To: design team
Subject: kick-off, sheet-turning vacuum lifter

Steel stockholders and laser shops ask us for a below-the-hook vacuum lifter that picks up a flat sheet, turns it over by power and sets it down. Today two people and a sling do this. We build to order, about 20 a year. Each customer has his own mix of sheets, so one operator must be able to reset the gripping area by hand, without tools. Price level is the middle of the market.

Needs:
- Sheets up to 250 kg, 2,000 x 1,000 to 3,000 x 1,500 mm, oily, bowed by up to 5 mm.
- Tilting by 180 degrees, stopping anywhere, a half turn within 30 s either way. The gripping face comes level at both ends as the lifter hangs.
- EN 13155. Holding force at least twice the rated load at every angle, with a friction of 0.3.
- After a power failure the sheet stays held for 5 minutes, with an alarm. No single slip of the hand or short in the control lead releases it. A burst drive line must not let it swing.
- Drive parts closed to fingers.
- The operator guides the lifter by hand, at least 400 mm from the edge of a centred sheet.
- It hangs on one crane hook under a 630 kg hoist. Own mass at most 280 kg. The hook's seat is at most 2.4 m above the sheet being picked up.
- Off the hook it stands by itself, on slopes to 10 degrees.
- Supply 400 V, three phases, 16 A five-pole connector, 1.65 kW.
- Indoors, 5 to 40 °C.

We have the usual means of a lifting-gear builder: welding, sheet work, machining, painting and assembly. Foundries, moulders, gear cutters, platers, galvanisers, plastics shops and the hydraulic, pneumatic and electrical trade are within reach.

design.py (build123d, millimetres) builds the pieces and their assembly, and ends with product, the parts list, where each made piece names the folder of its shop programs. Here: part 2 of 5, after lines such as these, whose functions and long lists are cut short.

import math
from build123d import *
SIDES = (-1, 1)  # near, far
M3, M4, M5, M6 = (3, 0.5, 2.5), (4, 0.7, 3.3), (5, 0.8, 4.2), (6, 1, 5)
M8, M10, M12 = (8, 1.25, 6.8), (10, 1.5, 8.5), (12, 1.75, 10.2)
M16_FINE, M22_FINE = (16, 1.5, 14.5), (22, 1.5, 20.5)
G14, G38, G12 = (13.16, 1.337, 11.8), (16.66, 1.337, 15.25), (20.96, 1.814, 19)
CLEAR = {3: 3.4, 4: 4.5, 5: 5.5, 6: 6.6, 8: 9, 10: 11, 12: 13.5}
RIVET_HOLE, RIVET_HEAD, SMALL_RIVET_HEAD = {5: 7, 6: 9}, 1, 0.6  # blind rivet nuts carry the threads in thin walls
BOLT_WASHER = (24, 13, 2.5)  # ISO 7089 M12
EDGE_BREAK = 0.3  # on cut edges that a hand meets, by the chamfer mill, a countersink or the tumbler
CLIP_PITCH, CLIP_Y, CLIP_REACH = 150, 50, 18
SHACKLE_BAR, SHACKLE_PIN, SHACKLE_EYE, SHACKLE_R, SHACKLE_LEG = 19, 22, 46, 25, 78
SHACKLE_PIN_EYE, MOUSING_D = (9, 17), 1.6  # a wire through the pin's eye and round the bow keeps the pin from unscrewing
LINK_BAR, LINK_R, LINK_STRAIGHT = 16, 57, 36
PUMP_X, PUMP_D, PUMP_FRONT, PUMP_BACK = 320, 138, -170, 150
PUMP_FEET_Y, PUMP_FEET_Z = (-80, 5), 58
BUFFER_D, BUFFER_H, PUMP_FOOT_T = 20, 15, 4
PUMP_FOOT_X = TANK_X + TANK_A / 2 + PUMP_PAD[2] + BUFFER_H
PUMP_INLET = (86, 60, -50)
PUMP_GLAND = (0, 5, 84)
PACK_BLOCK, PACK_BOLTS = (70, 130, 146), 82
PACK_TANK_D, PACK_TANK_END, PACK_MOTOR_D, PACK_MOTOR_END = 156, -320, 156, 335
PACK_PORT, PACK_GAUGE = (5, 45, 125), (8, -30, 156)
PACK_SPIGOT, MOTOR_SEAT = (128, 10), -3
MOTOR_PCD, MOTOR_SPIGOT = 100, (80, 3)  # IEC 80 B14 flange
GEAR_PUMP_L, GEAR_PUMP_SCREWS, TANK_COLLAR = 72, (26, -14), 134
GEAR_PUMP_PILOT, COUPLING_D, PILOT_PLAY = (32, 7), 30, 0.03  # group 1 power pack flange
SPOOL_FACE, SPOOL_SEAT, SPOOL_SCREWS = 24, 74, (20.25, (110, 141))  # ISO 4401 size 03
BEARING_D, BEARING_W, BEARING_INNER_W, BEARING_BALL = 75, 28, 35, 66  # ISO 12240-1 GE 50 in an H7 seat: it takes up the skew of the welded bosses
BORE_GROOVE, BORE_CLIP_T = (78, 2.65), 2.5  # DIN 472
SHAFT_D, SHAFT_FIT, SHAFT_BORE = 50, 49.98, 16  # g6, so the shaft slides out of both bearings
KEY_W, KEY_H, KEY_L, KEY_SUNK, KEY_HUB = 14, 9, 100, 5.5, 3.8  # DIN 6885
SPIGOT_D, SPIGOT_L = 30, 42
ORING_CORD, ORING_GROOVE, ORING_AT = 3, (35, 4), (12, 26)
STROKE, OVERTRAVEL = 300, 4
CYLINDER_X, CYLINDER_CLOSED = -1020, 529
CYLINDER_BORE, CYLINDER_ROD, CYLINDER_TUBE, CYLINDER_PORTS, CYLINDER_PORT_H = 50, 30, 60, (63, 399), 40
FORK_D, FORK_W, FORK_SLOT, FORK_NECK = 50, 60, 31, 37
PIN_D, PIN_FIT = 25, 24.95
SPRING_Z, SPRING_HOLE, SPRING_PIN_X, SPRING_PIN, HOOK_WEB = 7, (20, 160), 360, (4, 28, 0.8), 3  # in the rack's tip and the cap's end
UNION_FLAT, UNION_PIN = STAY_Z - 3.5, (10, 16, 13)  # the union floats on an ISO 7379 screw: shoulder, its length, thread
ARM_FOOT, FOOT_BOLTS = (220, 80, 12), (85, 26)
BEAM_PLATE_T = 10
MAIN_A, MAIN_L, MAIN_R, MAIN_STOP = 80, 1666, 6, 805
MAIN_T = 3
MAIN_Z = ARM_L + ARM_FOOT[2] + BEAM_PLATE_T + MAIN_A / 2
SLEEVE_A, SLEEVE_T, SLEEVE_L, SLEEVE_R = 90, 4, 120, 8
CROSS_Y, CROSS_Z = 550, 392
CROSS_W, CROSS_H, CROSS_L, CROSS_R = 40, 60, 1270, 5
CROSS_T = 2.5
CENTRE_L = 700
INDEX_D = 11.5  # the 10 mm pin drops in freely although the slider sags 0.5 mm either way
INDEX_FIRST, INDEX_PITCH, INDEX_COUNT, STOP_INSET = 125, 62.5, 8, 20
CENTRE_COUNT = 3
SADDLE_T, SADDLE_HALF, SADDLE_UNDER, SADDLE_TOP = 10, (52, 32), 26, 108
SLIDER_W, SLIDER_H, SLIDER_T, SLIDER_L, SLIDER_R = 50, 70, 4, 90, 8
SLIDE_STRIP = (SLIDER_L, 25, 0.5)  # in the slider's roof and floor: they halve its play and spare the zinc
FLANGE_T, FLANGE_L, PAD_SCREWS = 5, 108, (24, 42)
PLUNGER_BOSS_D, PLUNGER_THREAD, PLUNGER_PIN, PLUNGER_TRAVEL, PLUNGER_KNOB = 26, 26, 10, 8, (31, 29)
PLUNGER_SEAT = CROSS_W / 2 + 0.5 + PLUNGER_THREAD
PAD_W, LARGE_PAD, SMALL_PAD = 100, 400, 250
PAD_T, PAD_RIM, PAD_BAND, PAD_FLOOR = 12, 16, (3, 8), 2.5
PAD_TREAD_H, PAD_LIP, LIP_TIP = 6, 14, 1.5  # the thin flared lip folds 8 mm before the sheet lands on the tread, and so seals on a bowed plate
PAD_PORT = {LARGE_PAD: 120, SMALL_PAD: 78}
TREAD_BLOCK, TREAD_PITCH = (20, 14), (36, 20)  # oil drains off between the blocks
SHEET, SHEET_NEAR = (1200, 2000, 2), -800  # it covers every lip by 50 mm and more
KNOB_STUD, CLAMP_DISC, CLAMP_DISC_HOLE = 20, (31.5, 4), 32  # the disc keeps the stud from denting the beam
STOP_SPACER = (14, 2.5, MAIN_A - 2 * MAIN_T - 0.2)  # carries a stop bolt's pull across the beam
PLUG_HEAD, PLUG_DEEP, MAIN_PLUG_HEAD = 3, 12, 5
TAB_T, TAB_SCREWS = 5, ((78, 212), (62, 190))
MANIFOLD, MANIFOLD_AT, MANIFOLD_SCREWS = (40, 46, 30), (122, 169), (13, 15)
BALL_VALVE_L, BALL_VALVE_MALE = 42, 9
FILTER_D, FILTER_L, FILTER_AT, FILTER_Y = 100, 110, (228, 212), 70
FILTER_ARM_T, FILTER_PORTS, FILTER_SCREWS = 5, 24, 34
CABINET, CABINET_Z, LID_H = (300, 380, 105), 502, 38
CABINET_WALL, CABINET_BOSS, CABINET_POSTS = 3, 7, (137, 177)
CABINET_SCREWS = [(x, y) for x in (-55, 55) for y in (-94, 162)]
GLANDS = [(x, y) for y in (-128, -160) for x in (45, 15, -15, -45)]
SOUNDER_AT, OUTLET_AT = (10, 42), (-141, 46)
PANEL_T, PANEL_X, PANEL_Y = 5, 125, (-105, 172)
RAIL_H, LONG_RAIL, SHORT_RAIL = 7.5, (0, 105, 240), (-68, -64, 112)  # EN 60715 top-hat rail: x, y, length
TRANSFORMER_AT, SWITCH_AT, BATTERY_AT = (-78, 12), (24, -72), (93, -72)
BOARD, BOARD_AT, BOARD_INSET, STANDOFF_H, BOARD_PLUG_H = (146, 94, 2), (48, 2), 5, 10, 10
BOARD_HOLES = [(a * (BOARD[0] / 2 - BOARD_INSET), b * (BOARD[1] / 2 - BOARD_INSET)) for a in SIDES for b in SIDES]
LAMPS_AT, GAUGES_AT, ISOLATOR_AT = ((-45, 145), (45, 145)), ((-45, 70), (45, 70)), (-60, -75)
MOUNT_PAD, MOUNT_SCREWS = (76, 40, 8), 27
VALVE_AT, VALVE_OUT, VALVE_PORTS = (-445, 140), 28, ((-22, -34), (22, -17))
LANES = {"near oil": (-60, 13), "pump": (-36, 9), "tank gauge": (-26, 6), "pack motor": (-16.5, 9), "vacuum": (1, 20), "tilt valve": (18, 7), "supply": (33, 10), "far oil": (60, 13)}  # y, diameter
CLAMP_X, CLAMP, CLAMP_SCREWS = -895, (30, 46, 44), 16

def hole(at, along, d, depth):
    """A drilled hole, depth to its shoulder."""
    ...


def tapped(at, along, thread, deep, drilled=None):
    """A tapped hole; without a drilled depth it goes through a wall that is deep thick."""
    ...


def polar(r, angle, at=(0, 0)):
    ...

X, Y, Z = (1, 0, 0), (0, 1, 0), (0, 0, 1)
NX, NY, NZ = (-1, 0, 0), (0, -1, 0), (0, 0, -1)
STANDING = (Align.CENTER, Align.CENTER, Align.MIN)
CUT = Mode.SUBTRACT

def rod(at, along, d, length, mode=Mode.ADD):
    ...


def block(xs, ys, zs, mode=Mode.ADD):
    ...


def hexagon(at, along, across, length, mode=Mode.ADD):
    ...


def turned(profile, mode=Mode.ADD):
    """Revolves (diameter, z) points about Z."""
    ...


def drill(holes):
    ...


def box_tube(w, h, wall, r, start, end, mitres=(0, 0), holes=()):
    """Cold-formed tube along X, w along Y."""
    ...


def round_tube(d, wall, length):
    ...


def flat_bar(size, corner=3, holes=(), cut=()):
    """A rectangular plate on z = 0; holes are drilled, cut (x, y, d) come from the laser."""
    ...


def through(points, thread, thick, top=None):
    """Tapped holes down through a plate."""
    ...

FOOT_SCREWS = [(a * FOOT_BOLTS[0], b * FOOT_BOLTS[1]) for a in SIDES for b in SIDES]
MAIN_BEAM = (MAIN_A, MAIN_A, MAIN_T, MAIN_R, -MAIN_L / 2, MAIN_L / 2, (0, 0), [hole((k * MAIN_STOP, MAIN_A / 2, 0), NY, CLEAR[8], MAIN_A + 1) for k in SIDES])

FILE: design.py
SLEEVE = (SLEEVE_A, SLEEVE_A, SLEEVE_T, SLEEVE_R, -SLEEVE_L / 2, SLEEVE_L / 2, (0, 0), [hole((0, SLEEVE_A / 2, 0), NY, CLAMP_DISC_HOLE, SLEEVE_T + 2)])
SLIDER = (SLIDER_W, SLIDER_H, SLIDER_T, SLIDER_R, -SLIDER_L / 2, SLIDER_L / 2, (0, 0), [hole((0, -SLIDER_W / 2, 0), Y, 17, SLIDER_T + 2)])


def indexed_beam(length, count):
    """Index holes face one way in each half, and the stop screw the other."""
    holes = [{**hole((k * (INDEX_FIRST + n * INDEX_PITCH), -k * CROSS_W / 2, 0), (0, k, 0), INDEX_D, CROSS_T + 2), "countersink": INDEX_D + 2 * EDGE_BREAK} for k in SIDES for n in range(count)]
    holes += [hole((k * (length / 2 - STOP_INSET), k * CROSS_W / 2, 0), (0, -k, 0), RIVET_HOLE[6], CROSS_T + 2) for k in SIDES]
    return (CROSS_W, CROSS_H, CROSS_T, CROSS_R, -length / 2, length / 2, (0, 0), holes)


CROSS_BEAM, CENTRE_BEAM = indexed_beam(CROSS_L, INDEX_COUNT), indexed_beam(CENTRE_L, CENTRE_COUNT)


def make_main_beam():
    return box_tube(*MAIN_BEAM)


def make_beam_sleeve():
    return box_tube(*SLEEVE)


def make_clamp_disc():
    with BuildPart() as disc:
        rod((0, 0, 0), Z, *CLAMP_DISC)
    return disc.part


def make_stop_spacer():
    return round_tube(*STOP_SPACER)


def make_cross_beam():
    return box_tube(*CROSS_BEAM)


def make_centre_beam():
    return box_tube(*CENTRE_BEAM)


def make_slider():
    return box_tube(*SLIDER)


def make_beam_plate():
    return flat_bar((*ARM_FOOT[:2], BEAM_PLATE_T), 6, cut=[(x, y, CLEAR[12]) for x, y in FOOT_SCREWS])


SADDLE_HOLES = through([(0, 0)], M10, SADDLE_T, SADDLE_T / 2)


def make_saddle():
    (wide, narrow), seat = SADDLE_HALF, CROSS_Z - CROSS_H / 2 - MAIN_Z
    with BuildPart() as saddle:
        with BuildSketch():
            Polygon((-wide, -SADDLE_UNDER), (wide, -SADDLE_UNDER), (wide, MAIN_A / 2), (narrow, SADDLE_TOP), (-narrow, SADDLE_TOP), (-wide, MAIN_A / 2), align=None)
            with Locations((0, seat)):
                Rectangle(CROSS_W + 0.2, CROSS_H, align=(Align.CENTER, Align.MIN), mode=CUT)
        extrude(amount=SADDLE_T / 2, both=True)
        drill(SADDLE_HOLES)
    return saddle.part


PAD_SCREW_PLACES = [(a * PAD_SCREWS[0], b * PAD_SCREWS[1]) for a in SIDES for b in SIDES]


def make_slider_flange():
    return flat_bar((SLIDER_L, FLANGE_L, FLANGE_T), 5, cut=[(x, y, CLEAR[6]) for x, y in PAD_SCREW_PLACES])


PLUNGER_BOSS_L = PLUNGER_SEAT - SLIDER_W / 2
PLUNGER_BOSS_HOLES = through([(0, 0)], M16_FINE, PLUNGER_BOSS_L)


def make_plunger_boss():
    with BuildPart() as boss:
        turned([(0, 0), (PLUNGER_BOSS_D, 0), (PLUNGER_BOSS_D, PLUNGER_BOSS_L - 1), (PLUNGER_BOSS_D - 2, PLUNGER_BOSS_L), (0, PLUNGER_BOSS_L)])
        drill(PLUNGER_BOSS_HOLES)
    return boss.part


def pad_holes(length):
    return [*through(PAD_SCREW_PLACES, M6, PAD_T), *through([(0, PAD_PORT[length])], G14, PAD_T)]


def oval(length, inset, z):
    """The pad's outline, set in from the lip."""
    with BuildSketch(Plane.XY.offset(z)) as outline:
        SlotOverall(length - 2 * inset, PAD_W - 2 * inset, rotation=90)
    return outline.sketch


def pad_plate(length):
    with BuildPart() as plate:
        extrude(oval(length, PAD_RIM, 0), amount=PAD_T)
        drill(pad_holes(length))
    return plate.part


def pad_outside(length):
    band = PAD_RIM - PAD_BAND[0]
    with BuildPart() as outside:
        loft([oval(length, band + 0.3, -PAD_BAND[1]), oval(length, band, 1.5), oval(length, 0, PAD_LIP)], ruled=True)
    return outside.part


def pad_room(length):
    """The vacuum's room inside the lip, round two rows of blocks that bear the sheet."""
    with BuildPart() as room:
        loft([oval(length, PAD_RIM + 1, PAD_FLOOR), oval(length, LIP_TIP, PAD_LIP)], ruled=True)
        with BuildSketch(Plane.XY.offset(PAD_FLOOR)):
            with GridLocations(*TREAD_PITCH, 2, (length - PAD_W) // TREAD_PITCH[1] + 1):
                Rectangle(*TREAD_BLOCK)
        extrude(amount=PAD_TREAD_H - PAD_FLOOR, taper=5, mode=CUT)
        rod((0, PAD_PORT[length], 0), Z, 12, PAD_FLOOR)
    return room.part


def pad_rubber(length):
    """Bonded on the plate's face (z = 0), with a band round its rim."""
    outside, room = pad_outside(length), pad_room(length)
    with BuildPart() as rubber:
        add(outside)
        add(room, mode=CUT)
        extrude(oval(length, PAD_RIM, -PAD_BAND[1]), amount=PAD_BAND[1], mode=CUT)
    return rubber.part


def make_large_pad_plate():
    return pad_plate(LARGE_PAD)


def make_small_pad_plate():
    return pad_plate(SMALL_PAD)


def make_large_pad_rubber():
    return pad_rubber(LARGE_PAD)


def make_small_pad_rubber():
    return pad_rubber(SMALL_PAD)


MANIFOLD_SCREW_PLACES = [(MANIFOLD_AT[0] + k * MANIFOLD_SCREWS[0], MANIFOLD_AT[1] + MANIFOLD_SCREWS[1]) for k in SIDES]
TAB_HOLES = through(MANIFOLD_SCREW_PLACES, M5, TAB_T, TAB_T / 2)


def make_manifold_tab():
    (x, z), left, top = MANIFOLD_AT, TAB_SCREWS[1][0] - 14, TAB_SCREWS[0][1] + 16
    with BuildPart() as tab:
        with BuildSketch() as outline:
            Polygon((left, z + 6), (x - 20, z + 6), (x - 20, z - 14), (x + 22, z - 14), (x + 22, top), (left, top), align=None)
            fillet(outline.vertices(), 5)
        extrude(amount=TAB_T / 2, both=True)
        with Locations(*TAB_SCREWS):
            Hole(CLEAR[8] / 2)
        drill(TAB_HOLES)
    return tab.part


MANIFOLD_TOP = MANIFOLD[1] - 16
MANIFOLD_HOLES = [
    *[tapped((k * MANIFOLD[0] / 2, 0, 0), (-k, 0, 0), G14, 11, MANIFOLD[0] / 2) for k in SIDES],
    tapped((0, MANIFOLD_TOP, 0), NY, G14, 10, MANIFOLD_TOP - 2),
    tapped((0, 0, MANIFOLD[2] / 2), NZ, G14, 8, MANIFOLD[2] / 2),
    *[hole((k * MANIFOLD_SCREWS[0], MANIFOLD_SCREWS[1], MANIFOLD[2] / 2), NZ, CLEAR[5], MANIFOLD[2] + 1) for k in SIDES]]


def make_manifold():
    """A cross of G1/4 ports: supply above, a ball valve each side, the small pad in front."""
    with BuildPart() as manifold:
        block((-MANIFOLD[0] / 2, MANIFOLD[0] / 2), (MANIFOLD_TOP - MANIFOLD[1], MANIFOLD_TOP), (-MANIFOLD[2] / 2, MANIFOLD[2] / 2))
        drill(MANIFOLD_HOLES)
    return manifold.part


def make_filter_arm():
    (x, z), r = FILTER_AT, FILTER_D / 2
    with BuildPart() as arm:
        with BuildSketch():
            Polygon((MAIN_A / 2, MAIN_Z - 28), (x - 20, z - 30), (x + 16, z + 34), (MAIN_A / 2, MAIN_Z + 28), align=None)
            with Locations(FILTER_AT):
                Circle(r)
                with GridLocations(2 * FILTER_PORTS, 0, 2, 1):
                    Circle(16, mode=CUT)
                with GridLocations(0, 2 * FILTER_SCREWS, 1, 2):
                    Circle(CLEAR[8] / 2, mode=CUT)
        extrude(amount=FILTER_ARM_T / 2, both=True)
    return arm.part


# ---------------------------------------------------------------- cabinet
RAIL_SCREWS = [(x + k * (long / 2 - 7), y) for x, y, long in (LONG_RAIL, SHORT_RAIL) for k in SIDES]
GEAR_SCREWS = [(TRANSFORMER_AT[0] + k * 34, TRANSFORMER_AT[1] + k * 32) for k in SIDES] + [(x, y + k * 21) for x, y in (SWITCH_AT, BATTERY_AT) for k in SIDES]
STANDOFFS = [(BOARD_AT[0] + x, BOARD_AT[1] + y) for x, y in BOARD_HOLES]
PANEL_HOLES = [*through(RAIL_SCREWS + GEAR_SCREWS, M4, PANEL_T), *through(STANDOFFS, M3, PANEL_T)]


def make_mounting_panel():
    with BuildPart() as panel:
        with BuildSketch():
            with Locations((0, sum(PANEL_Y) / 2)):
                RectangleRounded(2 * PANEL_X, PANEL_Y[1] - PANEL_Y[0], 6)
            with Locations(*CABINET_SCREWS):
                Circle(CLEAR[6] / 2, mode=CUT)
        extrude(amount=PANEL_T)
        drill(PANEL_HOLES)
    return panel.part


def make_control_board():
    return flat_bar(BOARD, 0, cut=[(x, y, 3.2) for x, y in BOARD_HOLES])


# ---------------------------------------------------------------- bought: fasteners
SOCKET_HEADS = {3: (5.5, 2.5), 4: (7, 3), 5: (8.5, 4), 6: (10, 5), 8: (13, 6), 10: (16, 8)}  # ISO 4762: head, key
BUTTON_HEADS = {4: (7.6, 2.2, 2.5), 5: (9.5, 2.75, 3), 6: (10.5, 3.3, 4)}  # ISO 7380: head, height, key
HEX_HEADS = {8: (13, 5.3), 10: (16, 6.4), 12: (18, 7.5)}  # ISO 4017: across flats, height
LOCK_NUTS = {6: (10, 5.2, 7), 8: (13, 6.8, 9.2)}  # ISO 7040: across flats, hexagon, height
RIVET_NUTS = {5: (10, RIVET_HEAD, 12, 5.5, 5.6), 6: (9.9, SMALL_RIVET_HEAD, 13.9, 6.5, 7.2)}  # head, its height, length under it, thread, bore of the neck


def shank(d, length):
    return [(0, -length), (d - 1.2, -length), (d, 0.6 - length), (d, 0)]


def cap_screw(d, length):
    head, key = SOCKET_HEADS[d]
    with BuildPart() as screw:
        turned([*shank(d, length), (head, 0), (head, 0.9 * d), (head - 0.2 * d, d), (0, d)])
        hexagon((0, 0, d), NZ, key, 0.55 * d, CUT)
    return screw.part


def button_screw(d, length):
    head, high, key = BUTTON_HEADS[d]
    with BuildPart() as screw:
        turned([*shank(d, length), (head, 0), (head, 0.15 * high), (0.9 * head, 0.4 * high), (0.7 * head, 0.75 * high), (0.47 * head, high), (0, high)])
        hexagon((0, 0, high), NZ, key, 0.6 * high, CUT)
    return screw.part


def hex_bolt(d, length):
    across, high = HEX_HEADS[d]
    with BuildPart() as bolt:
        turned([(0, 0), (across, 0), (1.16 * across, 0.15 * high), (1.16 * across, 0.85 * high), (across, high), (0, high)])
        hexagon((0, 0, 0), Z, across, high, Mode.INTERSECT)
        turned([*shank(d, length), (0, 0)])
    return bolt.part


def lock_nut(d):
    across, high, total = LOCK_NUTS[d]
    with BuildPart() as nut:
        hexagon((0, 0, 0), Z, across, high)
        turned([(0, high), (0.94 * across, high), (0.8 * across, total), (0, total)])
        Hole(d / 2)
    return nut.part


def rivet_nut(d):
    """Before it is set; the neck then folds to a collar behind the wall."""
    (head, high, length, threaded, neck), body = RIVET_NUTS[d], RIVET_HOLE[d] - 0.1
    with BuildPart() as nut:
        turned([(d, -length), (body - 0.8, -length), (body, 0.4 - length), (body, 0), (head, 0), (head, high), (neck, high), (neck, threaded - length), (d, threaded - length)])
    return nut.part


def make_bolt_washer():
    d, bore, thick = BOLT_WASHER
    return round_tube(d, (d - bore) / 2, thick)


def make_set_screw():
    with BuildPart() as screw:
        turned([*shank(8, 12), (0, 0)])
        hexagon((0, 0, 0), NZ, 4, 4.7, CUT)
    return screw.part


def make_panel_nut():
    with BuildPart() as nut:
        hexagon((0, 0, 0), Z, 27, 5)
        Hole(M22_FINE[0] / 2)
    return nut.part


def make_standoff():
    with BuildPart() as standoff:
        hexagon((0, 0, 0), Z, 5.5, STANDOFF_H)
        rod((0, 0, 0), NZ, M3[0], 6)
        rod((0, 0, STANDOFF_H), NZ, M3[0], 7, CUT)
    return standoff.part


def make_key():
    with BuildPart() as key:
        with BuildSketch():
            SlotOverall(KEY_L, KEY_W)
        extrude(amount=KEY_H)
    return key.part


EXTERNAL_CIRCLIP_T = 1.2  # ring thickness
EXTERNAL_CIRCLIP_LUG = 4.4  # height of the lugs, across the ring
EXTERNAL_CIRCLIP_B = 3  # ring's width opposite the gap
EXTERNAL_CIRCLIP_HOLE = 2  # plier holes
EXTERNAL_CIRCLIP_WIDE = 4  # width of a lug, along the ring
EXTERNAL_CIRCLIP_GROOVE = 23.9  # groove diameter
EXTERNAL_CIRCLIP_GAP = 4.2  # gap between the lugs, fitted


def make_external_circlip_ring():
    inner = EXTERNAL_CIRCLIP_GROOVE / 2  # it sits on the groove's floor
    across = EXTERNAL_CIRCLIP_GAP / 2 + EXTERNAL_CIRCLIP_WIDE / 2  # from the middle to a plier hole
    with BuildPart() as ring:
        with BuildSketch() as flat:
            with Locations((0, 0.2 * EXTERNAL_CIRCLIP_B)):
                Circle(inner + 0.8 * EXTERNAL_CIRCLIP_B)  # off centre: the ring thins towards its lugs
            with Locations((-across, -0.6 * inner), (across, -0.6 * inner)):
                Rectangle(EXTERNAL_CIRCLIP_WIDE, inner + EXTERNAL_CIRCLIP_LUG, align=(Align.CENTER, Align.MAX))
            Circle(inner + EXTERNAL_CIRCLIP_LUG, mode=Mode.INTERSECT)
            Circle(inner, mode=Mode.SUBTRACT)
            Rectangle(EXTERNAL_CIRCLIP_GAP, inner + 2 * EXTERNAL_CIRCLIP_LUG, align=(Align.CENTER, Align.MAX), mode=Mode.SUBTRACT)
            fillet(flat.vertices(), 0.15 * EXTERNAL_CIRCLIP_B)
            down = math.sqrt((inner + EXTERNAL_CIRCLIP_LUG - EXTERNAL_CIRCLIP_HOLE) ** 2 - across**2)
            with Locations((-across, -down), (across, -down)):
                Circle(EXTERNAL_CIRCLIP_HOLE / 2, mode=Mode.SUBTRACT)  # for the pliers
        extrude(amount=EXTERNAL_CIRCLIP_T)
    return ring.part


def make_bearing_outer_ring():
    with BuildPart() as ring:
        Cylinder(BEARING_D / 2, BEARING_W)
        chamfer(ring.edges().filter_by(GeomType.CIRCLE), 1)
        Sphere(BEARING_BALL / 2 + 0.03, mode=CUT)
    return ring.part


def make_bearing_inner_ring():
    half = BEARING_INNER_W / 2
    with BuildPart() as ring:
        Sphere(BEARING_BALL / 2)
        turned([(SHAFT_D + 1.2, -half), (BEARING_D, -half), (BEARING_D, half), (SHAFT_D + 1.2, half), (SHAFT_D, half - 0.6), (SHAFT_D, 0.6 - half)], Mode.INTERSECT)
    return ring.part


BORE_CLIP_LUG, BORE_CLIP_B, BORE_CLIP_HOLE, BORE_CLIP_GAP = 7.8, 6.6, 3, 10  # lugs and back across the ring, plier holes, gap as fitted


def make_bore_circlip():
    outer = BORE_GROOVE[0] / 2
    eye = (BORE_CLIP_GAP / 2 + BORE_CLIP_HOLE, BORE_CLIP_LUG / 2 + 1.5 - outer)
    with BuildPart() as ring:
        with BuildSketch():
            Circle(outer)
            with Locations((0, -0.2 * BORE_CLIP_B)):
                Circle(outer - 0.8 * BORE_CLIP_B, mode=CUT)  # off centre: the ring thins towards its lugs
            with Locations((0, -outer)):
                RectangleRounded(BORE_CLIP_GAP + 4 * BORE_CLIP_HOLE, 2 * BORE_CLIP_LUG + 2, 2)
                Rectangle(BORE_CLIP_GAP, outer, mode=CUT)
            Circle(outer, mode=Mode.INTERSECT)
            with Locations(*[(k * eye[0], eye[1]) for k in SIDES]):
                Circle(BORE_CLIP_HOLE / 2, mode=CUT)
        extrude(amount=BORE_CLIP_T)
    return ring.part


def make_spring_pin():
    d, length, wall = SPRING_PIN
    with BuildPart() as pin:
        rod((0, 0, 0), NZ, d, length)
        chamfer(pin.edges().filter_by(GeomType.CIRCLE), 0.75, wall / 2)
        Hole(d / 2 - wall)
        block((-0.24, 0.24), (-d, 0), (-length, 0), CUT)
    return pin.part


def make_shoulder_screw():
    d, shoulder, deep = UNION_PIN
    with BuildPart() as screw:
        turned([*shank(M8[0], deep), (d, 0), (d, shoulder), (16, shoulder), (16, shoulder + 6.4), (14.8, shoulder + 7), (0, shoulder + 7)])
        hexagon((0, 0, shoulder + 7), NZ, 5, 4.2, CUT)
    return screw.part


def make_o_ring():
    with BuildPart() as ring:
        Torus((SPIGOT_D + ORING_CORD) / 2, ORING_CORD / 2)
    return ring.part


def tube_plug(w, h, wall, r, head):
    with BuildPart() as plug:
        with BuildSketch():
            RectangleRounded(w, h, r)
        extrude(amount=head)
        fillet(plug.faces().sort_by(Axis.Z)[-1].edges(), 0.4 * head)
        with BuildSketch():
            RectangleRounded(w - 2 * wall, h - 2 * wall, r - wall)
            Rectangle(w - 2 * wall - 5, h - 2 * wall - 5, mode=CUT)
        extrude(amount=-PLUG_DEEP)
    return plug.part


def make_main_plug():
    return tube_plug(MAIN_A, MAIN_A, MAIN_T, MAIN_R, MAIN_PLUG_HEAD)


def make_cross_plug():
    return tube_plug(CROSS_W, CROSS_H, CROSS_T, CROSS_R, PLUG_HEAD)


def make_slide_strip():
    with BuildPart() as strip:
        Box(*SLIDE_STRIP, align=STANDING)
    return strip.part


def make_plunger_body():
    with BuildPart() as body:
        turned([*shank(M16_FINE[0], PLUNGER_THREAD), (0, 0)])
        hexagon((0, 0, 0), Z, 19, 8)
        Hole(PLUNGER_PIN / 2 + 0.03)
    return body.part


def make_plunger_pin():
    (d, high), low, tip = PLUNGER_KNOB, 8.3, -PLUNGER_THREAD - PLUNGER_TRAVEL
    with BuildPart() as pin:
        turned([(0, tip), (PLUNGER_PIN - 1.6, tip), (PLUNGER_PIN, tip + 0.8), (PLUNGER_PIN, low), (0, low)])
        with BuildSketch(Plane.XZ):
            with BuildLine():
                neck = RadiusArc((0.31 * d, low), (0.47 * d, low + 0.55 * high), 22)
                rim = ThreePointArc(neck @ 1, (d / 2, low + 0.65 * high), (0.465 * d, low + 0.76 * high))
                crown = RadiusArc(rim @ 1, (0, low + high), -19)
                Polyline(crown @ 1, (0, low), neck @ 0)
            make_face()
        revolve(axis=Axis.Z)
    return pin.part


def make_star_knob():
    with BuildPart() as knob:
        with BuildSketch(Plane.XY.offset(17)) as star:
            Circle(25)
            with PolarLocations(28, 7):
                Circle(7.5, mode=CUT)
            fillet(star.vertices(), 3)
        extrude(amount=17)
        turned([(0, 17), (51, 17), (51, 28), (36, 33), (20, 34), (0, 34)], Mode.INTERSECT)
        turned([*shank(M10[0], KNOB_STUD), (18, 0), (18, 17), (0, 17)])
    return knob.part


# ---------------------------------------------------------------- bought: suspension and load
def make_shackle_bow():
    with BuildPart() as bow:
        with BuildLine(Plane.YZ) as path:
            Line((-SHACKLE_R, 12), (-SHACKLE_R, SHACKLE_LEG))
            CenterArc((0, SHACKLE_LEG), SHACKLE_R, 180, -180)
            Line((SHACKLE_R, SHACKLE_LEG), (SHACKLE_R, 12))
        with BuildSketch(Plane((0, -SHACKLE_R, 12))):
            Circle(SHACKLE_BAR / 2)
        sweep(path=path.line)
        for k in SIDES:
            rod((0, k * SHACKLE_R - SHACKLE_BAR / 2 - 0.5, 0), Y, SHACKLE_EYE, SHACKLE_BAR + 1)
        fillet([e for e in bow.edges().filter_by(GeomType.CIRCLE) if abs(e.radius - SHACKLE_EYE / 2) < 0.01], 0.4)
        rod((0, 0, 0), NY, SHACKLE_PIN + 0.4, 2 * SHACKLE_R, CUT)
        rod((0, 0, 0), Y, SHACKLE_PIN, 2 * SHACKLE_R, CUT)
    return bow.part


SHACKLE_HALF = SHACKLE_R + SHACKLE_BAR / 2 + 0.5


def make_shackle_pin():
    with BuildPart() as pin:
        turned([*shank(SHACKLE_PIN, 2 * SHACKLE_HALF), (27, 0), (27, 5), (0, 5)])
        rod((-5, 0, 15), X, 25, 10)
        rod((-6, 0, SHACKLE_PIN_EYE[1]), X, SHACKLE_PIN_EYE[0], 12, CUT)
    return pin.part


def make_master_link():
    with BuildPart() as link:
        with BuildLine(Plane.XZ) as path:
            CenterArc((0, LINK_R), LINK_R, 180, 180)
            Line((LINK_R, LINK_R), (LINK_R, LINK_R + LINK_STRAIGHT))
            CenterArc((0, LINK_R + LINK_STRAIGHT), LINK_R, 0, 180)
            Line((-LINK_R, LINK_R + LINK_STRAIGHT), (-LINK_R, LINK_R))
        with BuildSketch(Plane((-LINK_R, 0, LINK_R))):
            Circle(LINK_BAR / 2)
        sweep(path=path.line)
    return link.part


def make_sheet():
    return flat_bar(SHEET, 0)


# ---------------------------------------------------------------- bought: hydraulics
def cylinder_fork(x, way):
    with BuildPart() as fork:
        rod((x, -FORK_W / 2, 0), Y, FORK_D, FORK_W)
        block(sorted((x, x + way * FORK_NECK)), (-FORK_W / 2, FORK_W / 2), (-0.4 * FORK_D, 0.4 * FORK_D))
        rod((x, -FORK_W / 2, 0), Y, PIN_D + 0.1, FORK_W, CUT)
        with Locations((x, 0, 0)):
            Box(FORK_D + 3, FORK_SLOT, FORK_D + 3, mode=CUT)
    return fork.part


PISTON_AT, PISTON_L, GLAND_L = FORK_NECK + 22, 43, 78


def make_cylinder_barrel():
    front, fork = CYLINDER_CLOSED - FORK_NECK - 12, cylinder_fork(0, 1)
    with BuildPart() as barrel:
        rod((FORK_NECK, 0, 0), X, CYLINDER_TUBE, front - FORK_NECK)
        chamfer(barrel.edges().filter_by(GeomType.CIRCLE), 2)
        for x in CYLINDER_PORTS:
            rod((x, 0, 0), Z, G38[0] + 8, CYLINDER_PORT_H)
            rod((x, 0, CYLINDER_PORT_H), NZ, G38[0], 12, CUT)
            rod((x, 0, CYLINDER_PORT_H), NZ, 6, 20, CUT)
        rod((PISTON_AT, 0, 0), X, CYLINDER_BORE, PISTON_L + STROKE, CUT)
        rod((front, 0, 0), NX, CYLINDER_ROD + 0.1, GLAND_L, CUT)
        add(fork)
    return barrel.part


def make_cylinder_rod():
    fork = cylinder_fork(CYLINDER_CLOSED, -1)
    with BuildPart() as piston:
        rod((PISTON_AT, 0, 0), X, CYLINDER_BORE - 0.1, PISTON_L)
        rod((PISTON_AT, 0, 0), X, CYLINDER_ROD, CYLINDER_CLOSED - FORK_NECK + 2 - PISTON_AT)
        add(fork)
    return piston.part


def fitting(thread, deep, across, nut_h, body, high, bore):
    """Thread below z = 0, then a hexagon and a round body to the mouth."""
    with BuildPart() as straight:
        turned([*shank(thread[0], deep), (body, 0), (body, high - 1), (body - 2, high), (0, high)])
        hexagon((0, 0, 0), Z, across, nut_h)
        Hole(bore / 2)
    return straight.part


def elbow(thread, deep, across, axis_h, body, reach, bore, nut_h=5):
    """Thread below z = 0; the mouth points to +x."""
    with BuildPart() as bent:
        turned([*shank(thread[0], deep), (body - 2, 0), (body - 2, axis_h), (0, axis_h)])
        hexagon((0, 0, 0), Z, across, nut_h)
        rod((-body / 2, 0, axis_h), X, body, reach + body / 2)
        rod((0, 0, axis_h), NZ, bore - 1, axis_h + deep, CUT)
        rod((-bore / 2, 0, axis_h), X, bore, reach + bore, CUT)
    return bent.part


HOLDING_H, OIL_END_H, SWEPT = 36, 88, (62, 72)
PILOT_PIPES = (52, 10, 15)  # mouths on a holding valve
PAD_ELBOW, OIL_ELBOW, PUMP_ELBOW, SHAFT_ELBOW, OUTLET_H = (16, 27), (18, 58), (58, 45), (30, 32), 22  # axis over the seat, reach
PUSH_H, HOSE_END_H, TANK_END_H, WYE_APART = 24, 86, 62, 9
WYE_NUT, LONG_NUT, WYE_BODY = 7, 16, 29  # the long hexagons stand 11 mm out of the filter arm for a spanner
WYE_H, FILTER_WYE_H = WYE_NUT + WYE_BODY, LONG_NUT + WYE_BODY


def make_holding_valve():
    """Sits right on a cylinder port, so that no hose carries the load; the other line's pressure opens it."""
    mouth, apart, level = PILOT_PIPES
    with BuildPart() as valve:
        turned([*shank(G38[0], 11), (0, 0)])
        block((-18, mouth - 10), (-20, 20), (0, 2 * level))
        hexagon((0, 0, HOLDING_H), NZ, 24, HOLDING_H - 2 * level)  # banjo bolt
        hexagon((-18, 0, level), NX, 22, 12)  # cartridge
        rod((-30, 0, level), NX, 12, 14)
        for k in SIDES:
            hexagon((mouth, k * apart, level), NX, 14, 10)
        rod((0, 0, HOLDING_H), NZ, G38[0], 12, CUT)
        rod((0, 0, HOLDING_H), NZ, 6, HOLDING_H + 11, CUT)
    return valve.part


def make_oil_hose_end():
    return fitting(G38, 11, 22, 16, 18, OIL_END_H, 6)


def make_swept_hose_end():
    high, reach = SWEPT
    with BuildPart() as end:
        with BuildLine(Plane.XZ) as path:
            FilletPolyline((0, 0), (0, high), (reach, high), radius=22)
        with BuildSketch():
            Circle(5.5)
        sweep(path=path.line)
        turned([*shank(G38[0], 11), (0, 0)])
        hexagon((0, 0, 0), Z, 22, 16)
        rod((reach, 0, high), NX, 18, 34)
        with BuildSketch():
            Circle(3)
        sweep(path=path.line, mode=CUT)
        rod((0, 0, 0), NZ, 6, 11, CUT)
    return end.part


def make_oil_elbow():
    return elbow(G14, 10, 19, OIL_ELBOW[0], 18, OIL_ELBOW[1], 6)


PACK_FACE, PACK_TOP = PACK_BLOCK[0] / 2, PACK_BLOCK[2] / 2
PACK_BOX_X, PACK_BOX_TOP = (120, 212), 122
COIL_PLUG = (112, 70, 172)  # a plug on each coil
PUMP_SEAT = -PACK_FACE - PACK_SPIGOT[1]
MOTOR_SCREWS = [polar(MOTOR_PCD / 2, 45 + 90 * k) for k in range(4)]
TANK_SCREWS = [(0, *polar(1, 90 * k)) for k in range(4)]
TANK_SCREW_X = -PACK_FACE - PACK_SPIGOT[1] / 2
VALVE_SCREWS = [(k * SPOOL_SCREWS[0], z) for k in SIDES for z in SPOOL_SCREWS[1]]
PACK_TAPS = [  # thread, mouth, direction, depth
    *[(M10, (0, k * PACK_BOLTS / 2, -PACK_TOP), Z, 20) for k in SIDES],
    *[(G14, (PACK_PORT[0], k * PACK_PORT[1], PACK_PORT[2]), (0, -k, 0), 12) for k in SIDES], (G14, PACK_GAUGE, NZ, 12),
    *[(M8, (PUMP_SEAT, k * GEAR_PUMP_SCREWS[0], GEAR_PUMP_SCREWS[1]), X, 22) for k in SIDES],
    *[(M5, (TANK_SCREW_X, y * PACK_SPIGOT[0] / 2, z * PACK_SPIGOT[0] / 2), (0, -y, -z), 10) for _, y, z in TANK_SCREWS],
    *[(M5, (SPOOL_FACE, y, z), NX, 13) for y, z in VALVE_SCREWS]]


def make_pack_block():
    """Centre block with relief and check valves and the valve plate on top; motor and pump are centred in one bore."""
    half = PACK_BLOCK[1] / 2
    with BuildPart() as body:
        Box(*PACK_BLOCK)
        chamfer(body.edges().filter_by(Axis.X), 7)
        rod((-PACK_FACE, 0, 0), NX, *PACK_SPIGOT)
        block((-28, SPOOL_FACE), (-PACK_PORT[1], PACK_PORT[1]), (PACK_TOP, PACK_GAUGE[2]))
        block((-18, 18), (-half - 4, -half), (-58, 58))
        hexagon((-8, -half - 4, -34), NY, 22, 12)
        rod((-8, -half - 16, -34), NY, 12, 12)
        rod((-8, -half - 4, 38), NY, 26, 4)
        hexagon((-8, -half - 8, 38), Y, 10, 4, CUT)
        for k in SIDES:
            hexagon((-8, k * PACK_PORT[1], 94), (0, k, 0), 19, 16)
        for size, at, along, deep in PACK_TAPS:
            rod(at, along, size[0], deep, CUT)
        for y, z in MOTOR_SCREWS:
            rod((MOTOR_SEAT, y, z), X, CLEAR[6], PACK_BLOCK[0], CUT)
            rod((MOTOR_SEAT, y, z), NX, 11, PACK_BLOCK[0], CUT)
        rod((PACK_FACE, 0, 0), NX, MOTOR_SPIGOT[0] + PILOT_PLAY, MOTOR_SPIGOT[1] + 0.5, CUT)
        rod((PACK_FACE, 0, 0), NX, GEAR_PUMP_PILOT[0] + PILOT_PLAY, PACK_FACE - PUMP_SEAT, CUT)
    return body.part


def finned(at, along, d, length, count=32):
    with BuildSketch(Plane(origin=at, z_dir=along)) as ribs:
        Circle(0.45 * d)
        with PolarLocations(0.46 * d, count):
            Rectangle(0.08 * d, 0.02 * d)
    extrude(ribs.sketch, amount=length, dir=along)


def make_pack_motor():
    with BuildPart() as motor:
        rod((PACK_FACE, 0, 0), NX, *MOTOR_SPIGOT)
        rod((PACK_FACE, 0, 0), X, 122, 14)
        rod((PACK_FACE + 14, 0, 0), X, PACK_MOTOR_D - 4, 30)
        finned((PACK_FACE + 44, 0, 0), X, PACK_MOTOR_D, 140)
        rod((PACK_FACE + 184, 0, 0), X, PACK_MOTOR_D - 16, 56)
        block((PACK_BOX_X[0] + 14, PACK_BOX_X[1] - 14), (-30, 30), (60, 84))
        block((70, 170), (-PACK_MOTOR_D / 2 - 2, -62), (-22, 22))
        rod((PACK_FACE - MOTOR_SPIGOT[1], 0, 0), X, 19.1, 260, CUT)
        rod((PACK_FACE + 60, 0, 0), X, 76, 140, CUT)
        for y, z in MOTOR_SCREWS:
            rod((PACK_FACE, y, z), X, M6[0], 15, CUT)
    return motor.part


def make_pack_terminal_box():
    with BuildPart() as box:
        block(PACK_BOX_X, (-44, 44), (84, PACK_BOX_TOP))
        fillet(box.edges().filter_by(Axis.Z), 10)
        chamfer(box.faces().sort_by(Axis.Z)[-1].edges(), 4)
        rod((sum(PACK_BOX_X) / 2, 44, 102), Y, 22, 22)
    return box.part


def make_pack_rotor():
    with BuildPart() as rotor:
        rod((PACK_FACE - 40, 0, 0), X, 19, PACK_MOTOR_END - PACK_FACE + 24)
        block((PACK_FACE - 36, PACK_FACE - 4), (-3, 3), (0, 12))  # key
        rod((PACK_FACE + 70, 0, 0), X, 75, 120)
        with BuildSketch(Plane.YZ.offset(PACK_MOTOR_END - 52)):
            Circle(18)
            with PolarLocations(38, 7):
                Rectangle(48, 3)
        extrude(amount=22)
    return rotor.part

def make_pack_cowl():
    outer, length, lip = PACK_MOTOR_D + 12, PACK_MOTOR_END - PACK_FACE - 170, 26
    with BuildPart() as cowl:
        turned([(0, length), (outer - 2 * lip + 6, length), (outer, length - lip), (outer, 0), (PACK_MOTOR_D + 0.04, 0), (PACK_MOTOR_D + 0.04, 10), (outer - 3, 14), (outer - 3, length - lip - 1), (outer - 2 * lip + 5, length - 1.5), (0, length - 1.5)])
        with BuildSketch(Plane.XY.offset(length)):
            with Locations(*[(14 * a, 14 * b) for a in range(-3, 4) for b in range(-3, 4) if 0 < math.hypot(a, b) < 3.4]):
                Rectangle(10, 10)
        extrude(amount=-2, mode=CUT)
    return cowl.part


def make_gear_pump():
    """Group 1 gear pump with its suction pipe and strainer, inside the tank."""
    back = PUMP_SEAT - GEAR_PUMP_L
    with BuildPart() as pump:
        block((back, PUMP_SEAT), (-34, 34), (-46, 30))
        fillet(pump.edges().filter_by(Axis.X), 14)
        rod((back, 0, -32), NX, 16, 130)
        rod((back - 128, 0, -32), NX, 44, 36)
        rod((PUMP_SEAT, 0, 0), X, *GEAR_PUMP_PILOT)
        rod((PUMP_SEAT - 62, 0, 0), X, 12.1, 62 + GEAR_PUMP_PILOT[1], CUT)
        rod((PUMP_SEAT - 26, 0, 0), NX, 24.1, 12, CUT)
        rod((PUMP_SEAT - 26, 0, -20), NX, 24.1, 12, CUT)
        for k in SIDES:
            rod((back, k * GEAR_PUMP_SCREWS[0], GEAR_PUMP_SCREWS[1]), X, CLEAR[8], GEAR_PUMP_L, CUT)
    return pump.part


def make_gear_pump_shaft():
    """Driving gear and shaft, with the keyed cross-slide coupling that takes the motor's shaft."""
    with BuildPart() as shaft:
        rod((PUMP_SEAT - 61.9, 0, 0), X, 12, 80)
        rod((PUMP_SEAT - 26.05, 0, 0), NX, 24, 11.9)
        rod((PUMP_SEAT + 10, 0, 0), X, COUPLING_D, 14)
        rod((PUMP_SEAT + 24, 0, 0), X, COUPLING_D - 2, 8)
        rod((PUMP_SEAT + 32, 0, 0), X, COUPLING_D, 44)
        rod((PACK_FACE, 0, 0), NX, 19.04, 41, CUT)
        block((PACK_FACE - 41, PACK_FACE), (-3.02, 3.02), (0, 12.3), CUT)
    return shaft.part


def make_pack_tank():
    length, d, seat = -PACK_FACE - PACK_TANK_END, PACK_TANK_D, PACK_SPIGOT[0] + 0.1
    with BuildPart() as tank:
        turned([(seat, 0), (TANK_COLLAR, 0), (TANK_COLLAR, 12), (d, 22), (d, length - 6), (d - 12, length), (0, length), (0, length - 1.5), (d - 13, length - 1.5), (d - 3, length - 7), (d - 3, 23), (seat, 12)])
        rod((0, d / 2 - 3, 52), Y, 26, 11)
        rod((0, d / 2 + 8, 52), Y, 38, 16)  # filler and breather
        for _, a, b in TANK_SCREWS:
            rod((0, 0, PACK_SPIGOT[1] / 2), (a, b, 0), CLEAR[5], d / 2, CUT)
    return tank.part


def make_tilt_valve():
    """ISO 4401 size 03 valve, spring centred."""
    with BuildPart() as valve:
        block((SPOOL_FACE, 62), (-34, 34), (92, 150))
        block((62, 112), (-36, 36), (126, 176))
        block((62, 80), (-34, 34), (100, 126))
        for k in SIDES:
            rod((88, k * 36, 152), (0, k, 0), 46, 56)
            rod((88, k * 92, 152), (0, k, 0), 28, 16)
            block((COIL_PLUG[0] - 8, COIL_PLUG[0] + 34), (k * COIL_PLUG[1] - 14, k * COIL_PLUG[1] + 14), (146, COIL_PLUG[2] + 4))
            rod((COIL_PLUG[0] + 20, k * COIL_PLUG[1], COIL_PLUG[2]), Z, 18, 26)
        for y, z in VALVE_SCREWS:
            rod((SPOOL_SEAT, y, z), NX, CLEAR[5], 60, CUT)
            rod((SPOOL_SEAT, y, z), X, 9.5, 60, CUT)
    return valve.part


def make_oil_gauge():
    with BuildPart() as gauge:
        turned([*shank(G14[0], 10), (12, 0), (12, 42), (0, 42)])
        hexagon((0, 0, 0), Z, 14, 8)
        rod((0, 0, 35), X, 12, 24)
        rod((36, 14, 36), NY, 38, 28)
        rod((36, -14, 36), Y, 30, 2, CUT)
    return gauge.part


# ---------------------------------------------------------------- bought: vacuum
def make_pump_motor():
    foot = PUMP_FOOT_X - PUMP_X
    with BuildPart() as motor:
        rod((0, PUMP_FRONT + 36, 0), Y, PUMP_D - 20, 26)
        finned((0, PUMP_FRONT + 62, 0), Y, PUMP_D - 2, 128, 28)
        rod((0, PUMP_FRONT + 190, 0), Y, PUMP_D - 8, 14)
        block((-36, 36), (-84, -12), (52, 100))
        rod((PUMP_GLAND[0], -12, PUMP_GLAND[2]), Y, 20, 17)
        for y in PUMP_FEET_Y:
            block((foot, foot + PUMP_FOOT_T), (y - 11, y + 11), (-PUMP_FEET_Z - 10, PUMP_FEET_Z + 10))
            block((foot, -50), (y - 11, y + 11), (-30, 30))
            for k in SIDES:
                rod((foot, y, k * PUMP_FEET_Z), X, CLEAR[6], PUMP_FOOT_T, CUT)
        rod((0, PUMP_FRONT, 0), Y, 14.1, 220, CUT)
        rod((0, PUMP_FRONT + 70, 0), Y, 66, 100, CUT)
    return motor.part


def make_pump_head():
    front = PUMP_FRONT + 204
    with BuildPart() as head:
        block((-62, PUMP_INLET[0]), (front, PUMP_BACK), (-72, 62))
        fillet(head.edges().filter_by(Axis.Y), 10)
        for z in range(-20, 50, 16):
            block((PUMP_INLET[0] - 7, PUMP_INLET[0]), (front + 8, PUMP_BACK - 8), (z, z + 8), CUT)
        rod((PUMP_INLET[0] - 7, PUMP_BACK - 30, 12), X, 34, 34)  # exhaust silencer
        rod((0, front + 14, -7), Y, 84, 80, CUT)  # the vanes' eccentric chamber
        rod((0, front, 0), Y, 14.1, 14, CUT)
        rod(PUMP_INLET, NX, G12[0], 14, CUT)
        rod((PUMP_INLET[0], PUMP_INLET[1], PUMP_INLET[2] + 3), NX, 10, 90, CUT)
    return head.part


def make_pump_rotor():
    with BuildPart() as rotor:
        rod((0, PUMP_FRONT + 8, 0), Y, 14, 215)
        rod((0, PUMP_FRONT + 76, 0), Y, 65, 88)
        rod((0, PUMP_FRONT + 218.2, 0), Y, 69, 79.6)
        for a, b in (((-41, 41), (-2, 2)), ((-2, 2), (-48.5, 0))):
            block(a, (PUMP_FRONT + 219, PUMP_FRONT + 297), b)  # vanes
        with BuildSketch(Plane.XZ.offset(-PUMP_FRONT - 12)):
            Circle(14)
            with PolarLocations(30, 7):
                Rectangle(40, 2.5)
        extrude(amount=-18)
    return rotor.part


def make_pump_cowl():
    with BuildPart() as cowl:
        with BuildSketch(Plane.XZ) as section:
            Rectangle(PUMP_D / 2, 68, align=(Align.MIN, Align.MIN))
            fillet(section.vertices().group_by(Axis.X)[-1].sort_by(Axis.Y)[-1], 16)
        revolve(axis=Axis.Z)
        turned([(0, 0), (PUMP_D - 1.96, 0), (PUMP_D - 1.96, 8), (PUMP_D - 3, 50), (PUMP_D - 12, 61), (PUMP_D - 32, 66.5), (0, 66.5)], CUT)
        with BuildSketch(Plane.XY.offset(68)):
            with Locations(*[(12 * (a + 0.5), 12 * (b + 0.5)) for a in range(-4, 4) for b in range(-4, 4) if 1 < math.hypot(a + 0.5, b + 0.5) < 3.9]):
                Rectangle(8.5, 8.5)
        extrude(amount=-2, mode=CUT)
    return cowl.part


def make_buffer():
    with BuildPart() as buffer:
        turned([*shank(6, 7), (BUFFER_D, 0), (BUFFER_D, BUFFER_H), (6, BUFFER_H), (6, BUFFER_H + 13), (0, BUFFER_H + 13)])
    return buffer.part


def make_pump_elbow():
    return elbow(G12, 12, 24, PUMP_ELBOW[0], 26, PUMP_ELBOW[1], 13)


BRASS_ELBOW, CHECK_L = (20, 36), 62


def make_brass_elbow():
    high, reach = BRASS_ELBOW
    with BuildPart() as bent:
        turned([*shank(G12[0], 12), (27, 0), (27, high + 10), (20, high + 14), (0, high + 14)])
        rod((0, 0, high), X, 25, reach)
        rod((0, 0, high), X, G12[0], reach + 12)
        rod((0, 0, high), NZ, 13, high + 12, CUT)
        rod((-6, 0, high), X, 14, reach + 18, CUT)
    return bent.part


def make_check_valve():
    with BuildPart() as valve:
        hexagon((0, 0, 0), Z, 27, CHECK_L)
        rod((0, 0, 14), Z, 36, CHECK_L - 28)
        for z, way in ((0, Z), (CHECK_L, NZ)):
            rod((0, 0, z), way, G12[0], 14, CUT)
        Hole(7)
    return valve.part


def hose_end(high):
    """Adaptor, swivel nut and crimped ferrule."""
    with BuildPart() as end:
        turned([*shank(G12[0], 12), (20, 0), (20, 36), (26, 36), (26, high - 2), (24, high), (0, high)])
        hexagon((0, 0, 0), Z, 27, 10)
        hexagon((0, 0, 16), Z, 27, 16)
        Hole(6.5)
    return end.part


def make_short_hose_end():
    return hose_end(TANK_END_H)


def make_long_hose_end():
    return hose_end(HOSE_END_H)


def make_tank_outlet():
    """Elbow for the main hose, with a 6 mm branch to the tank gauge."""
    bent = elbow(G12, 12, 24, OUTLET_H, 26, PUMP_ELBOW[1], 13)
    with BuildPart() as outlet:
        add(bent)
        rod((0, 0, OUTLET_H + 10), Z, 12, 16)
        rod((0, 0, OUTLET_H), Z, 4, 26, CUT)
    return outlet.part


MOUNT_T = 5


def mount_flange():
    block((-MOUNT_PAD[0] / 2, MOUNT_PAD[0] / 2), (-11, 11), (0, MOUNT_T))
    for k in SIDES:
        rod((k * MOUNT_SCREWS, 0, 0), Z, CLEAR[6], MOUNT_T, CUT)


def make_grip_valve():
    """3/2 impulse valve: it keeps its position when the power fails."""
    with BuildPart() as valve:
        mount_flange()
        block((-16, 16), (-11, 11), (0, VALVE_OUT))
        rod((0, -52, VALVE_OUT), Y, 32, 70)
        rod((0, -56, VALVE_OUT), Y, 44, 6)
        block((-32, 32), (18, 92), (2, 56))
        fillet(valve.edges().filter_by(Axis.Y).group_by(Axis.Z)[-1], 4)
        for x, y in VALVE_PORTS:
            rod((0, y, VALVE_OUT), (x, 0, 0), 27, abs(x))
        for x, y in VALVE_PORTS:
            rod((x, y, VALVE_OUT), (-x, 0, 0), G12[0], 13, CUT)
        rod((0, -44, VALVE_OUT), Y, 20, 38, CUT)
        rod((-32, 78, VALVE_OUT), NX, 14, 8)  # coil lead
        rod((0, -8, VALVE_OUT), Z, 11, 24)
        rod((6, -8, VALVE_OUT + 24), NX, 12, 23)  # 6 mm branch to the vacuum switch
    return valve.part


def make_valve_fitting():
    return fitting(G12, 11, 24, 26, 20, HOSE_END_H - 22, 12)


def make_union_fitting():
    return fitting(G38, 9, 20, 5, 19, PUSH_H - 6, 12)


def make_supply_fitting():
    return fitting(G14, 7, 17, 5, 17, PUSH_H, 9)


def make_shaft_elbow():
    return elbow(G12, 11, 24, SHAFT_ELBOW[0], 22, SHAFT_ELBOW[1], 12, LONG_NUT)


def make_pad_elbow():
    return elbow(G14, 7, 16, PAD_ELBOW[0], 17, PAD_ELBOW[1], 10)


def wye(thread, deep, across, nut_h, body, bore):
    """One thread, two tubes side by side along X."""
    with BuildPart() as fork:
        turned([*shank(thread[0], deep), (0, 0)])
        hexagon((0, 0, 0), Z, across, nut_h)
        with BuildSketch(Plane.XY.offset(nut_h)):
            SlotCenterToCenter(2 * WYE_APART, body)
        extrude(amount=WYE_BODY)
        rod((0, 0, -deep), Z, 7, deep + nut_h + 7, CUT)
        block((-WYE_APART, WYE_APART), (-3, 3), (nut_h + 3, nut_h + 9), CUT)
        for k in SIDES:
            rod((k * WYE_APART, 0, nut_h + 5), Z, bore, WYE_BODY, CUT)
    return fork.part


def make_valve_wye():
    return wye(G14, 7, 17, WYE_NUT, 17, 10)


def make_filter_wye():
    return wye(G12, 11, 24, LONG_NUT, 17, 10)


def make_ball_valve():
    half = BALL_VALVE_L / 2
    with BuildPart() as body:
        rod((-half, 0, 0), X, G14[0], BALL_VALVE_L)
        rod((BALL_VALVE_MALE - half, 0, 0), X, 19, BALL_VALVE_L - BALL_VALVE_MALE)
        hexagon((half, 0, 0), NX, 20, 11)
        hexagon((BALL_VALVE_MALE - half, 0, 0), X, 20, 5)
        rod((0, 0, 0), Z, 10, 16)
        rod((-half, 0, 0), X, 8, BALL_VALVE_L, CUT)
        rod((half, 0, 0), NX, G14[0], 9, CUT)
        Sphere(5.75, mode=CUT)
        rod((0, 0, 0), Z, 5.2, 20, CUT)
    return body.part


def make_ball_valve_handle():
    with BuildPart() as handle:
        Sphere(5.6)
        rod((0, 0, 0), Z, 5, 18)
        rod((-10, 0, 0), X, 8, 20, CUT)
        with BuildSketch(Plane.XY.offset(16.3)):
            Circle(6)
            SlotOverall(36, 6)
        extrude(amount=16)
        fillet(handle.faces().sort_by(Axis.Z)[-1].edges(), 1)
    return handle.part


def make_filter_can():
    with BuildPart() as can:
        turned([(0, 0), (FILTER_D - 6, 0), (FILTER_D - 6, FILTER_L - 22), (FILTER_D, FILTER_L - 22), (FILTER_D, FILTER_L - 6), (FILTER_D - 14, FILTER_L), (0, FILTER_L)])
        with PolarLocations(FILTER_D / 2, 3, 65):
            with Locations((0, 0, FILTER_L - 24)):
                Box(7, 12, 34)  # lid clips
        rod((0, 0, 15), Z, FILTER_D - 9, FILTER_L - 22, CUT)
        for k in SIDES:
            rod((k * FILTER_PORTS, 0, 0), Z, G12[0], 15, CUT)
            rod((0, k * FILTER_SCREWS, 0), Z, M8[0], 14, CUT)
    return can.part


def make_filter_element():
    with BuildPart() as element:
        rod((FILTER_PORTS - 3, 0, 15), Z, 46, FILTER_L - 22)
        rod((FILTER_PORTS - 3, 0, 15), Z, 28, FILTER_L - 28, CUT)
    return element.part


def hose_clamp(bore):
    long, wide, high = CLAMP
    with BuildPart() as clamp:
        block((-long / 2, long / 2), (-wide / 2, wide / 2), (0, high))
        chamfer(clamp.edges().filter_by(Axis.Z), 3)
        rod((-long, 0, high / 2), X, bore + 0.4, 2 * long, CUT)
        for k in SIDES:
            rod((0, k * CLAMP_SCREWS, 0), Z, CLEAR[5], high, CUT)
    return clamp.part


def make_vacuum_hose_clamp():
    return hose_clamp(LANES["vacuum"][1])


def make_oil_hose_clamp():
    return hose_clamp(LANES["far oil"][1])


CLIP_AXIS = 18


def make_p_clip():
    """Holds the vacuum hose, the gauge tube and the pump's cable."""
    with BuildPart() as clip:
        rod((-7.5, CLIP_REACH + 8, CLIP_AXIS), X, 2 * CLIP_AXIS, 15)
        block((-7.5, 7.5), (-8, CLIP_REACH + 8), (0, 2))
        rod((-8, CLIP_REACH + 8, CLIP_AXIS), X, 2 * CLIP_AXIS - 4, 16, CUT)
        rod((0, 0, 0), Z, 6.4, 2, CUT)
    return clip.part


# ---------------------------------------------------------------- bought: electrics
GLAND_H, OUTLET, GAUGE_ELBOW = 22, (22, 26), (20, 20)
INLET_OUT, INLET_TOP, PLUG_H = 42, 96, 118


def make_cabinet_box():
    wide, high, deep = CABINET
    with BuildPart() as box:
        with BuildSketch():
            RectangleRounded(wide, high, 8)
        extrude(amount=deep)
        with BuildSketch(Plane.XY.offset(CABINET_WALL)):
            RectangleRounded(wide - 2 * CABINET_WALL, high - 2 * CABINET_WALL, 5)
            with GridLocations(2 * CABINET_POSTS[0] + 4, 2 * CABINET_POSTS[1] + 4, 2, 2):
                RectangleRounded(21, 21, 6, mode=CUT)
        extrude(amount=deep, mode=CUT)
        block((-62, 62), (-176, -112), (0, 8))
        rod((wide / 2, *OUTLET_AT), NX, 26, 8)
        with Locations(*CABINET_SCREWS):
            Cylinder(8, CABINET_BOSS, align=STANDING)
            Hole(CLEAR[6] / 2)
        with Locations(*GLANDS):
            Hole(M16_FINE[0] / 2)
        with Locations((0, 0, deep)):
            with GridLocations(2 * CABINET_POSTS[0], 2 * CABINET_POSTS[1], 2, 2):
                Hole(M5[0] / 2, 16)
        rod((wide / 2, *OUTLET_AT), NX, M16_FINE[0], 8, CUT)
        rod((wide / 2, *SOUNDER_AT), NX, 22.3, CABINET_WALL, CUT)
    return box.part


def make_cabinet_lid():
    wide, high = CABINET[0] - 4, CABINET[1] - 4
    with BuildPart() as lid:
        with BuildSketch():
            RectangleRounded(wide, high, 7)
        extrude(amount=LID_H - 14)
        with BuildSketch():
            RectangleRounded(wide - 4, high - 8, 7)
        extrude(amount=LID_H)
        chamfer(lid.faces().sort_by(Axis.Z)[-1].edges(), 2)
        with BuildSketch():
            RectangleRounded(wide - 10, high - 14, 4)
            with GridLocations(2 * CABINET_POSTS[0], 2 * CABINET_POSTS[1], 2, 2):
                RectangleRounded(20, 20, 6, mode=CUT)
        extrude(amount=LID_H - CABINET_WALL, mode=CUT)
        with Locations((0, 0, LID_H)):
            with GridLocations(2 * CABINET_POSTS[0], 2 * CABINET_POSTS[1], 2, 2):
                CounterBoreHole(CLEAR[5] / 2, 5, 6)
        with Locations(*LAMPS_AT, ISOLATOR_AT):
            Hole(22.3 / 2)
        with Locations(*GAUGES_AT):
            Hole(13.5 / 2)
    return lid.part


def make_gland():
    with BuildPart() as gland:
        turned([*shank(M16_FINE[0], 8), (17, 0), (17, 6), (19, 6), (19, 17), (14, GLAND_H), (0, GLAND_H)])
        hexagon((0, 0, 0), Z, 19, 5)
        hexagon((0, 0, 6), Z, 19, 8)
        Hole(5.1)
    return gland.part


def make_elbow_gland():
    return elbow(M16_FINE, 8, 19, OUTLET[0], 22, OUTLET[1], 11)


def panel_device(front, depth):
    """A 22 mm device: front as (diameter, z) from the collar up."""
    with BuildPart() as device:
        turned([(0, -depth), (20, -depth), (20, -16), (M22_FINE[0], -16), (M22_FINE[0], 0), *front, (0, front[-1][1])])
    return device.part


def make_lamp():
    return panel_device([(29, 0), (29, 5), (26, 10), (18, 12)], 42)


def make_sounder():
    return panel_device([(40, 0), (40, 5), (34, 7), (24, 7), (22, 14), (10, 14), (10, 12)], 30)


ISOLATOR_PLATE_T, ISOLATOR_SHAFT, ISOLATOR_TIP = 5, 6, 18  # z = 0 is the lid's face


def make_isolator_plate():
    with BuildPart() as plate:
        block((-24, 24), (-24, 24), (0, ISOLATOR_PLATE_T))
        fillet(plate.edges().filter_by(Axis.Z), 4)
        Hole(M22_FINE[0] / 2)
    return plate.part


def make_isolator_handle():
    low = ISOLATOR_PLATE_T + 0.5
    with BuildPart() as handle:
        rod((0, 0, low), Z, 30, 8)
        block((-5, 5), (-17, 17), (low + 8, low + 20))
        block((-2, 2), (-2, 2), (low, ISOLATOR_TIP), CUT)
    return handle.part


def make_isolator_shaft():
    with BuildPart() as shaft:
        rod((0, 0, ISOLATOR_PLATE_T), NZ, ISOLATOR_SHAFT, 30)
        rod((0, 0, -10), NZ, 20, 12)  # cam
        block((-2.01, 2.01), (-2.01, 2.01), (ISOLATOR_PLATE_T, ISOLATOR_TIP))
    return shaft.part


def make_isolator():
    with BuildPart() as body:
        block((-22, 22), (-22, 22), (-CABINET_WALL - 46, -CABINET_WALL))
        chamfer(body.edges().filter_by(Axis.Z), 5)
        rod((0, 0, ISOLATOR_PLATE_T), NZ, M22_FINE[0], ISOLATOR_PLATE_T + CABINET_WALL)
        rod((0, 0, ISOLATOR_PLATE_T), NZ, ISOLATOR_SHAFT + 0.1, 30.1, CUT)
        rod((0, 0, -9.9), NZ, 20.2, 12.2, CUT)
    return body.part


def make_vacuum_gauge():
    with BuildPart() as gauge:
        turned([*shank(G14[0], 13), (18, 0), (18, 8), (62, 8), (62, 35), (57, 35), (57, 32), (0, 32)])
        with Locations((0, 0, 32)):
            with PolarLocations(24, 11, -45, 297):
                Box(6, 1, 0.6, mode=CUT)
            Cylinder(3, 2, align=STANDING)
            Box(22, 1.6, 1.5, align=(Align.MIN, Align.CENTER, Align.MIN))
    return gauge.part


def make_gauge_fitting():
    with BuildPart() as body:
        hexagon((0, 0, 0), Z, 17, 14)
        rod((0, 0, 14), Z, 12, 12)
        rod((0, 0, GAUGE_ELBOW[0]), X, 11, GAUGE_ELBOW[1])
        rod((0, 0, 0), Z, G14[0], 12, CUT)
        rod((0, 0, 0), Z, 5, GAUGE_ELBOW[0], CUT)
        rod((-3, 0, GAUGE_ELBOW[0]), X, 6, GAUGE_ELBOW[1] + 3, CUT)
    return body.part


def top_hat_rail(length):
    with BuildPart() as rail:
        with BuildSketch(Plane.YZ):
            with BuildLine():
                Polyline((0, 0), (13.5, 0), (13.5, RAIL_H - 1), (17.5, RAIL_H - 1), (17.5, RAIL_H), (12.5, RAIL_H), (12.5, 1), (0, 1))
                mirror(about=Plane.YZ)
            make_face()
        extrude(amount=length / 2, both=True)
        with GridLocations(length - 14, 0, 2, 1):
            Hole(CLEAR[4] / 2)
    return rail.part


def make_long_rail():
    return top_hat_rail(LONG_RAIL[2])


def make_short_rail():
    return top_hat_rail(SHORT_RAIL[2])


def rail_device(wide, long, high, poles):
    """Clips on a top-hat rail whose face is z = 0; screw terminals on both shoulders."""
    with BuildPart() as device:
        block((-wide / 2, wide / 2), (-long / 2, long / 2), (-3, high - 14))
        block((-wide / 2, wide / 2), (-long / 4, long / 4), (0, high))
        block((-wide, wide), (-17.6, 17.6), (-1.05, 0), CUT)
        block((-wide, wide), (-17, 17), (-3, 0), CUT)
        with Locations((0, 0, high - 14)):
            with GridLocations(wide / poles, 0.75 * long, poles, 2):
                Hole(2.2, 5)
    return device.part


BREAKER, CONTACTOR, MONITOR, TERMINALS = (45, 88, 70, 3), (45, 60, 60, 4), (22, 88, 62, 3), (78, 48, 40, 12)
TRANSFORMER_H, SWITCH_H, BATTERY_H, GEAR_FOOT = 72, 44, 22, 2


def make_breaker():
    return rail_device(*BREAKER)


def make_contactor():
    return rail_device(*CONTACTOR)


def make_phase_monitor():
    return rail_device(*MONITOR)
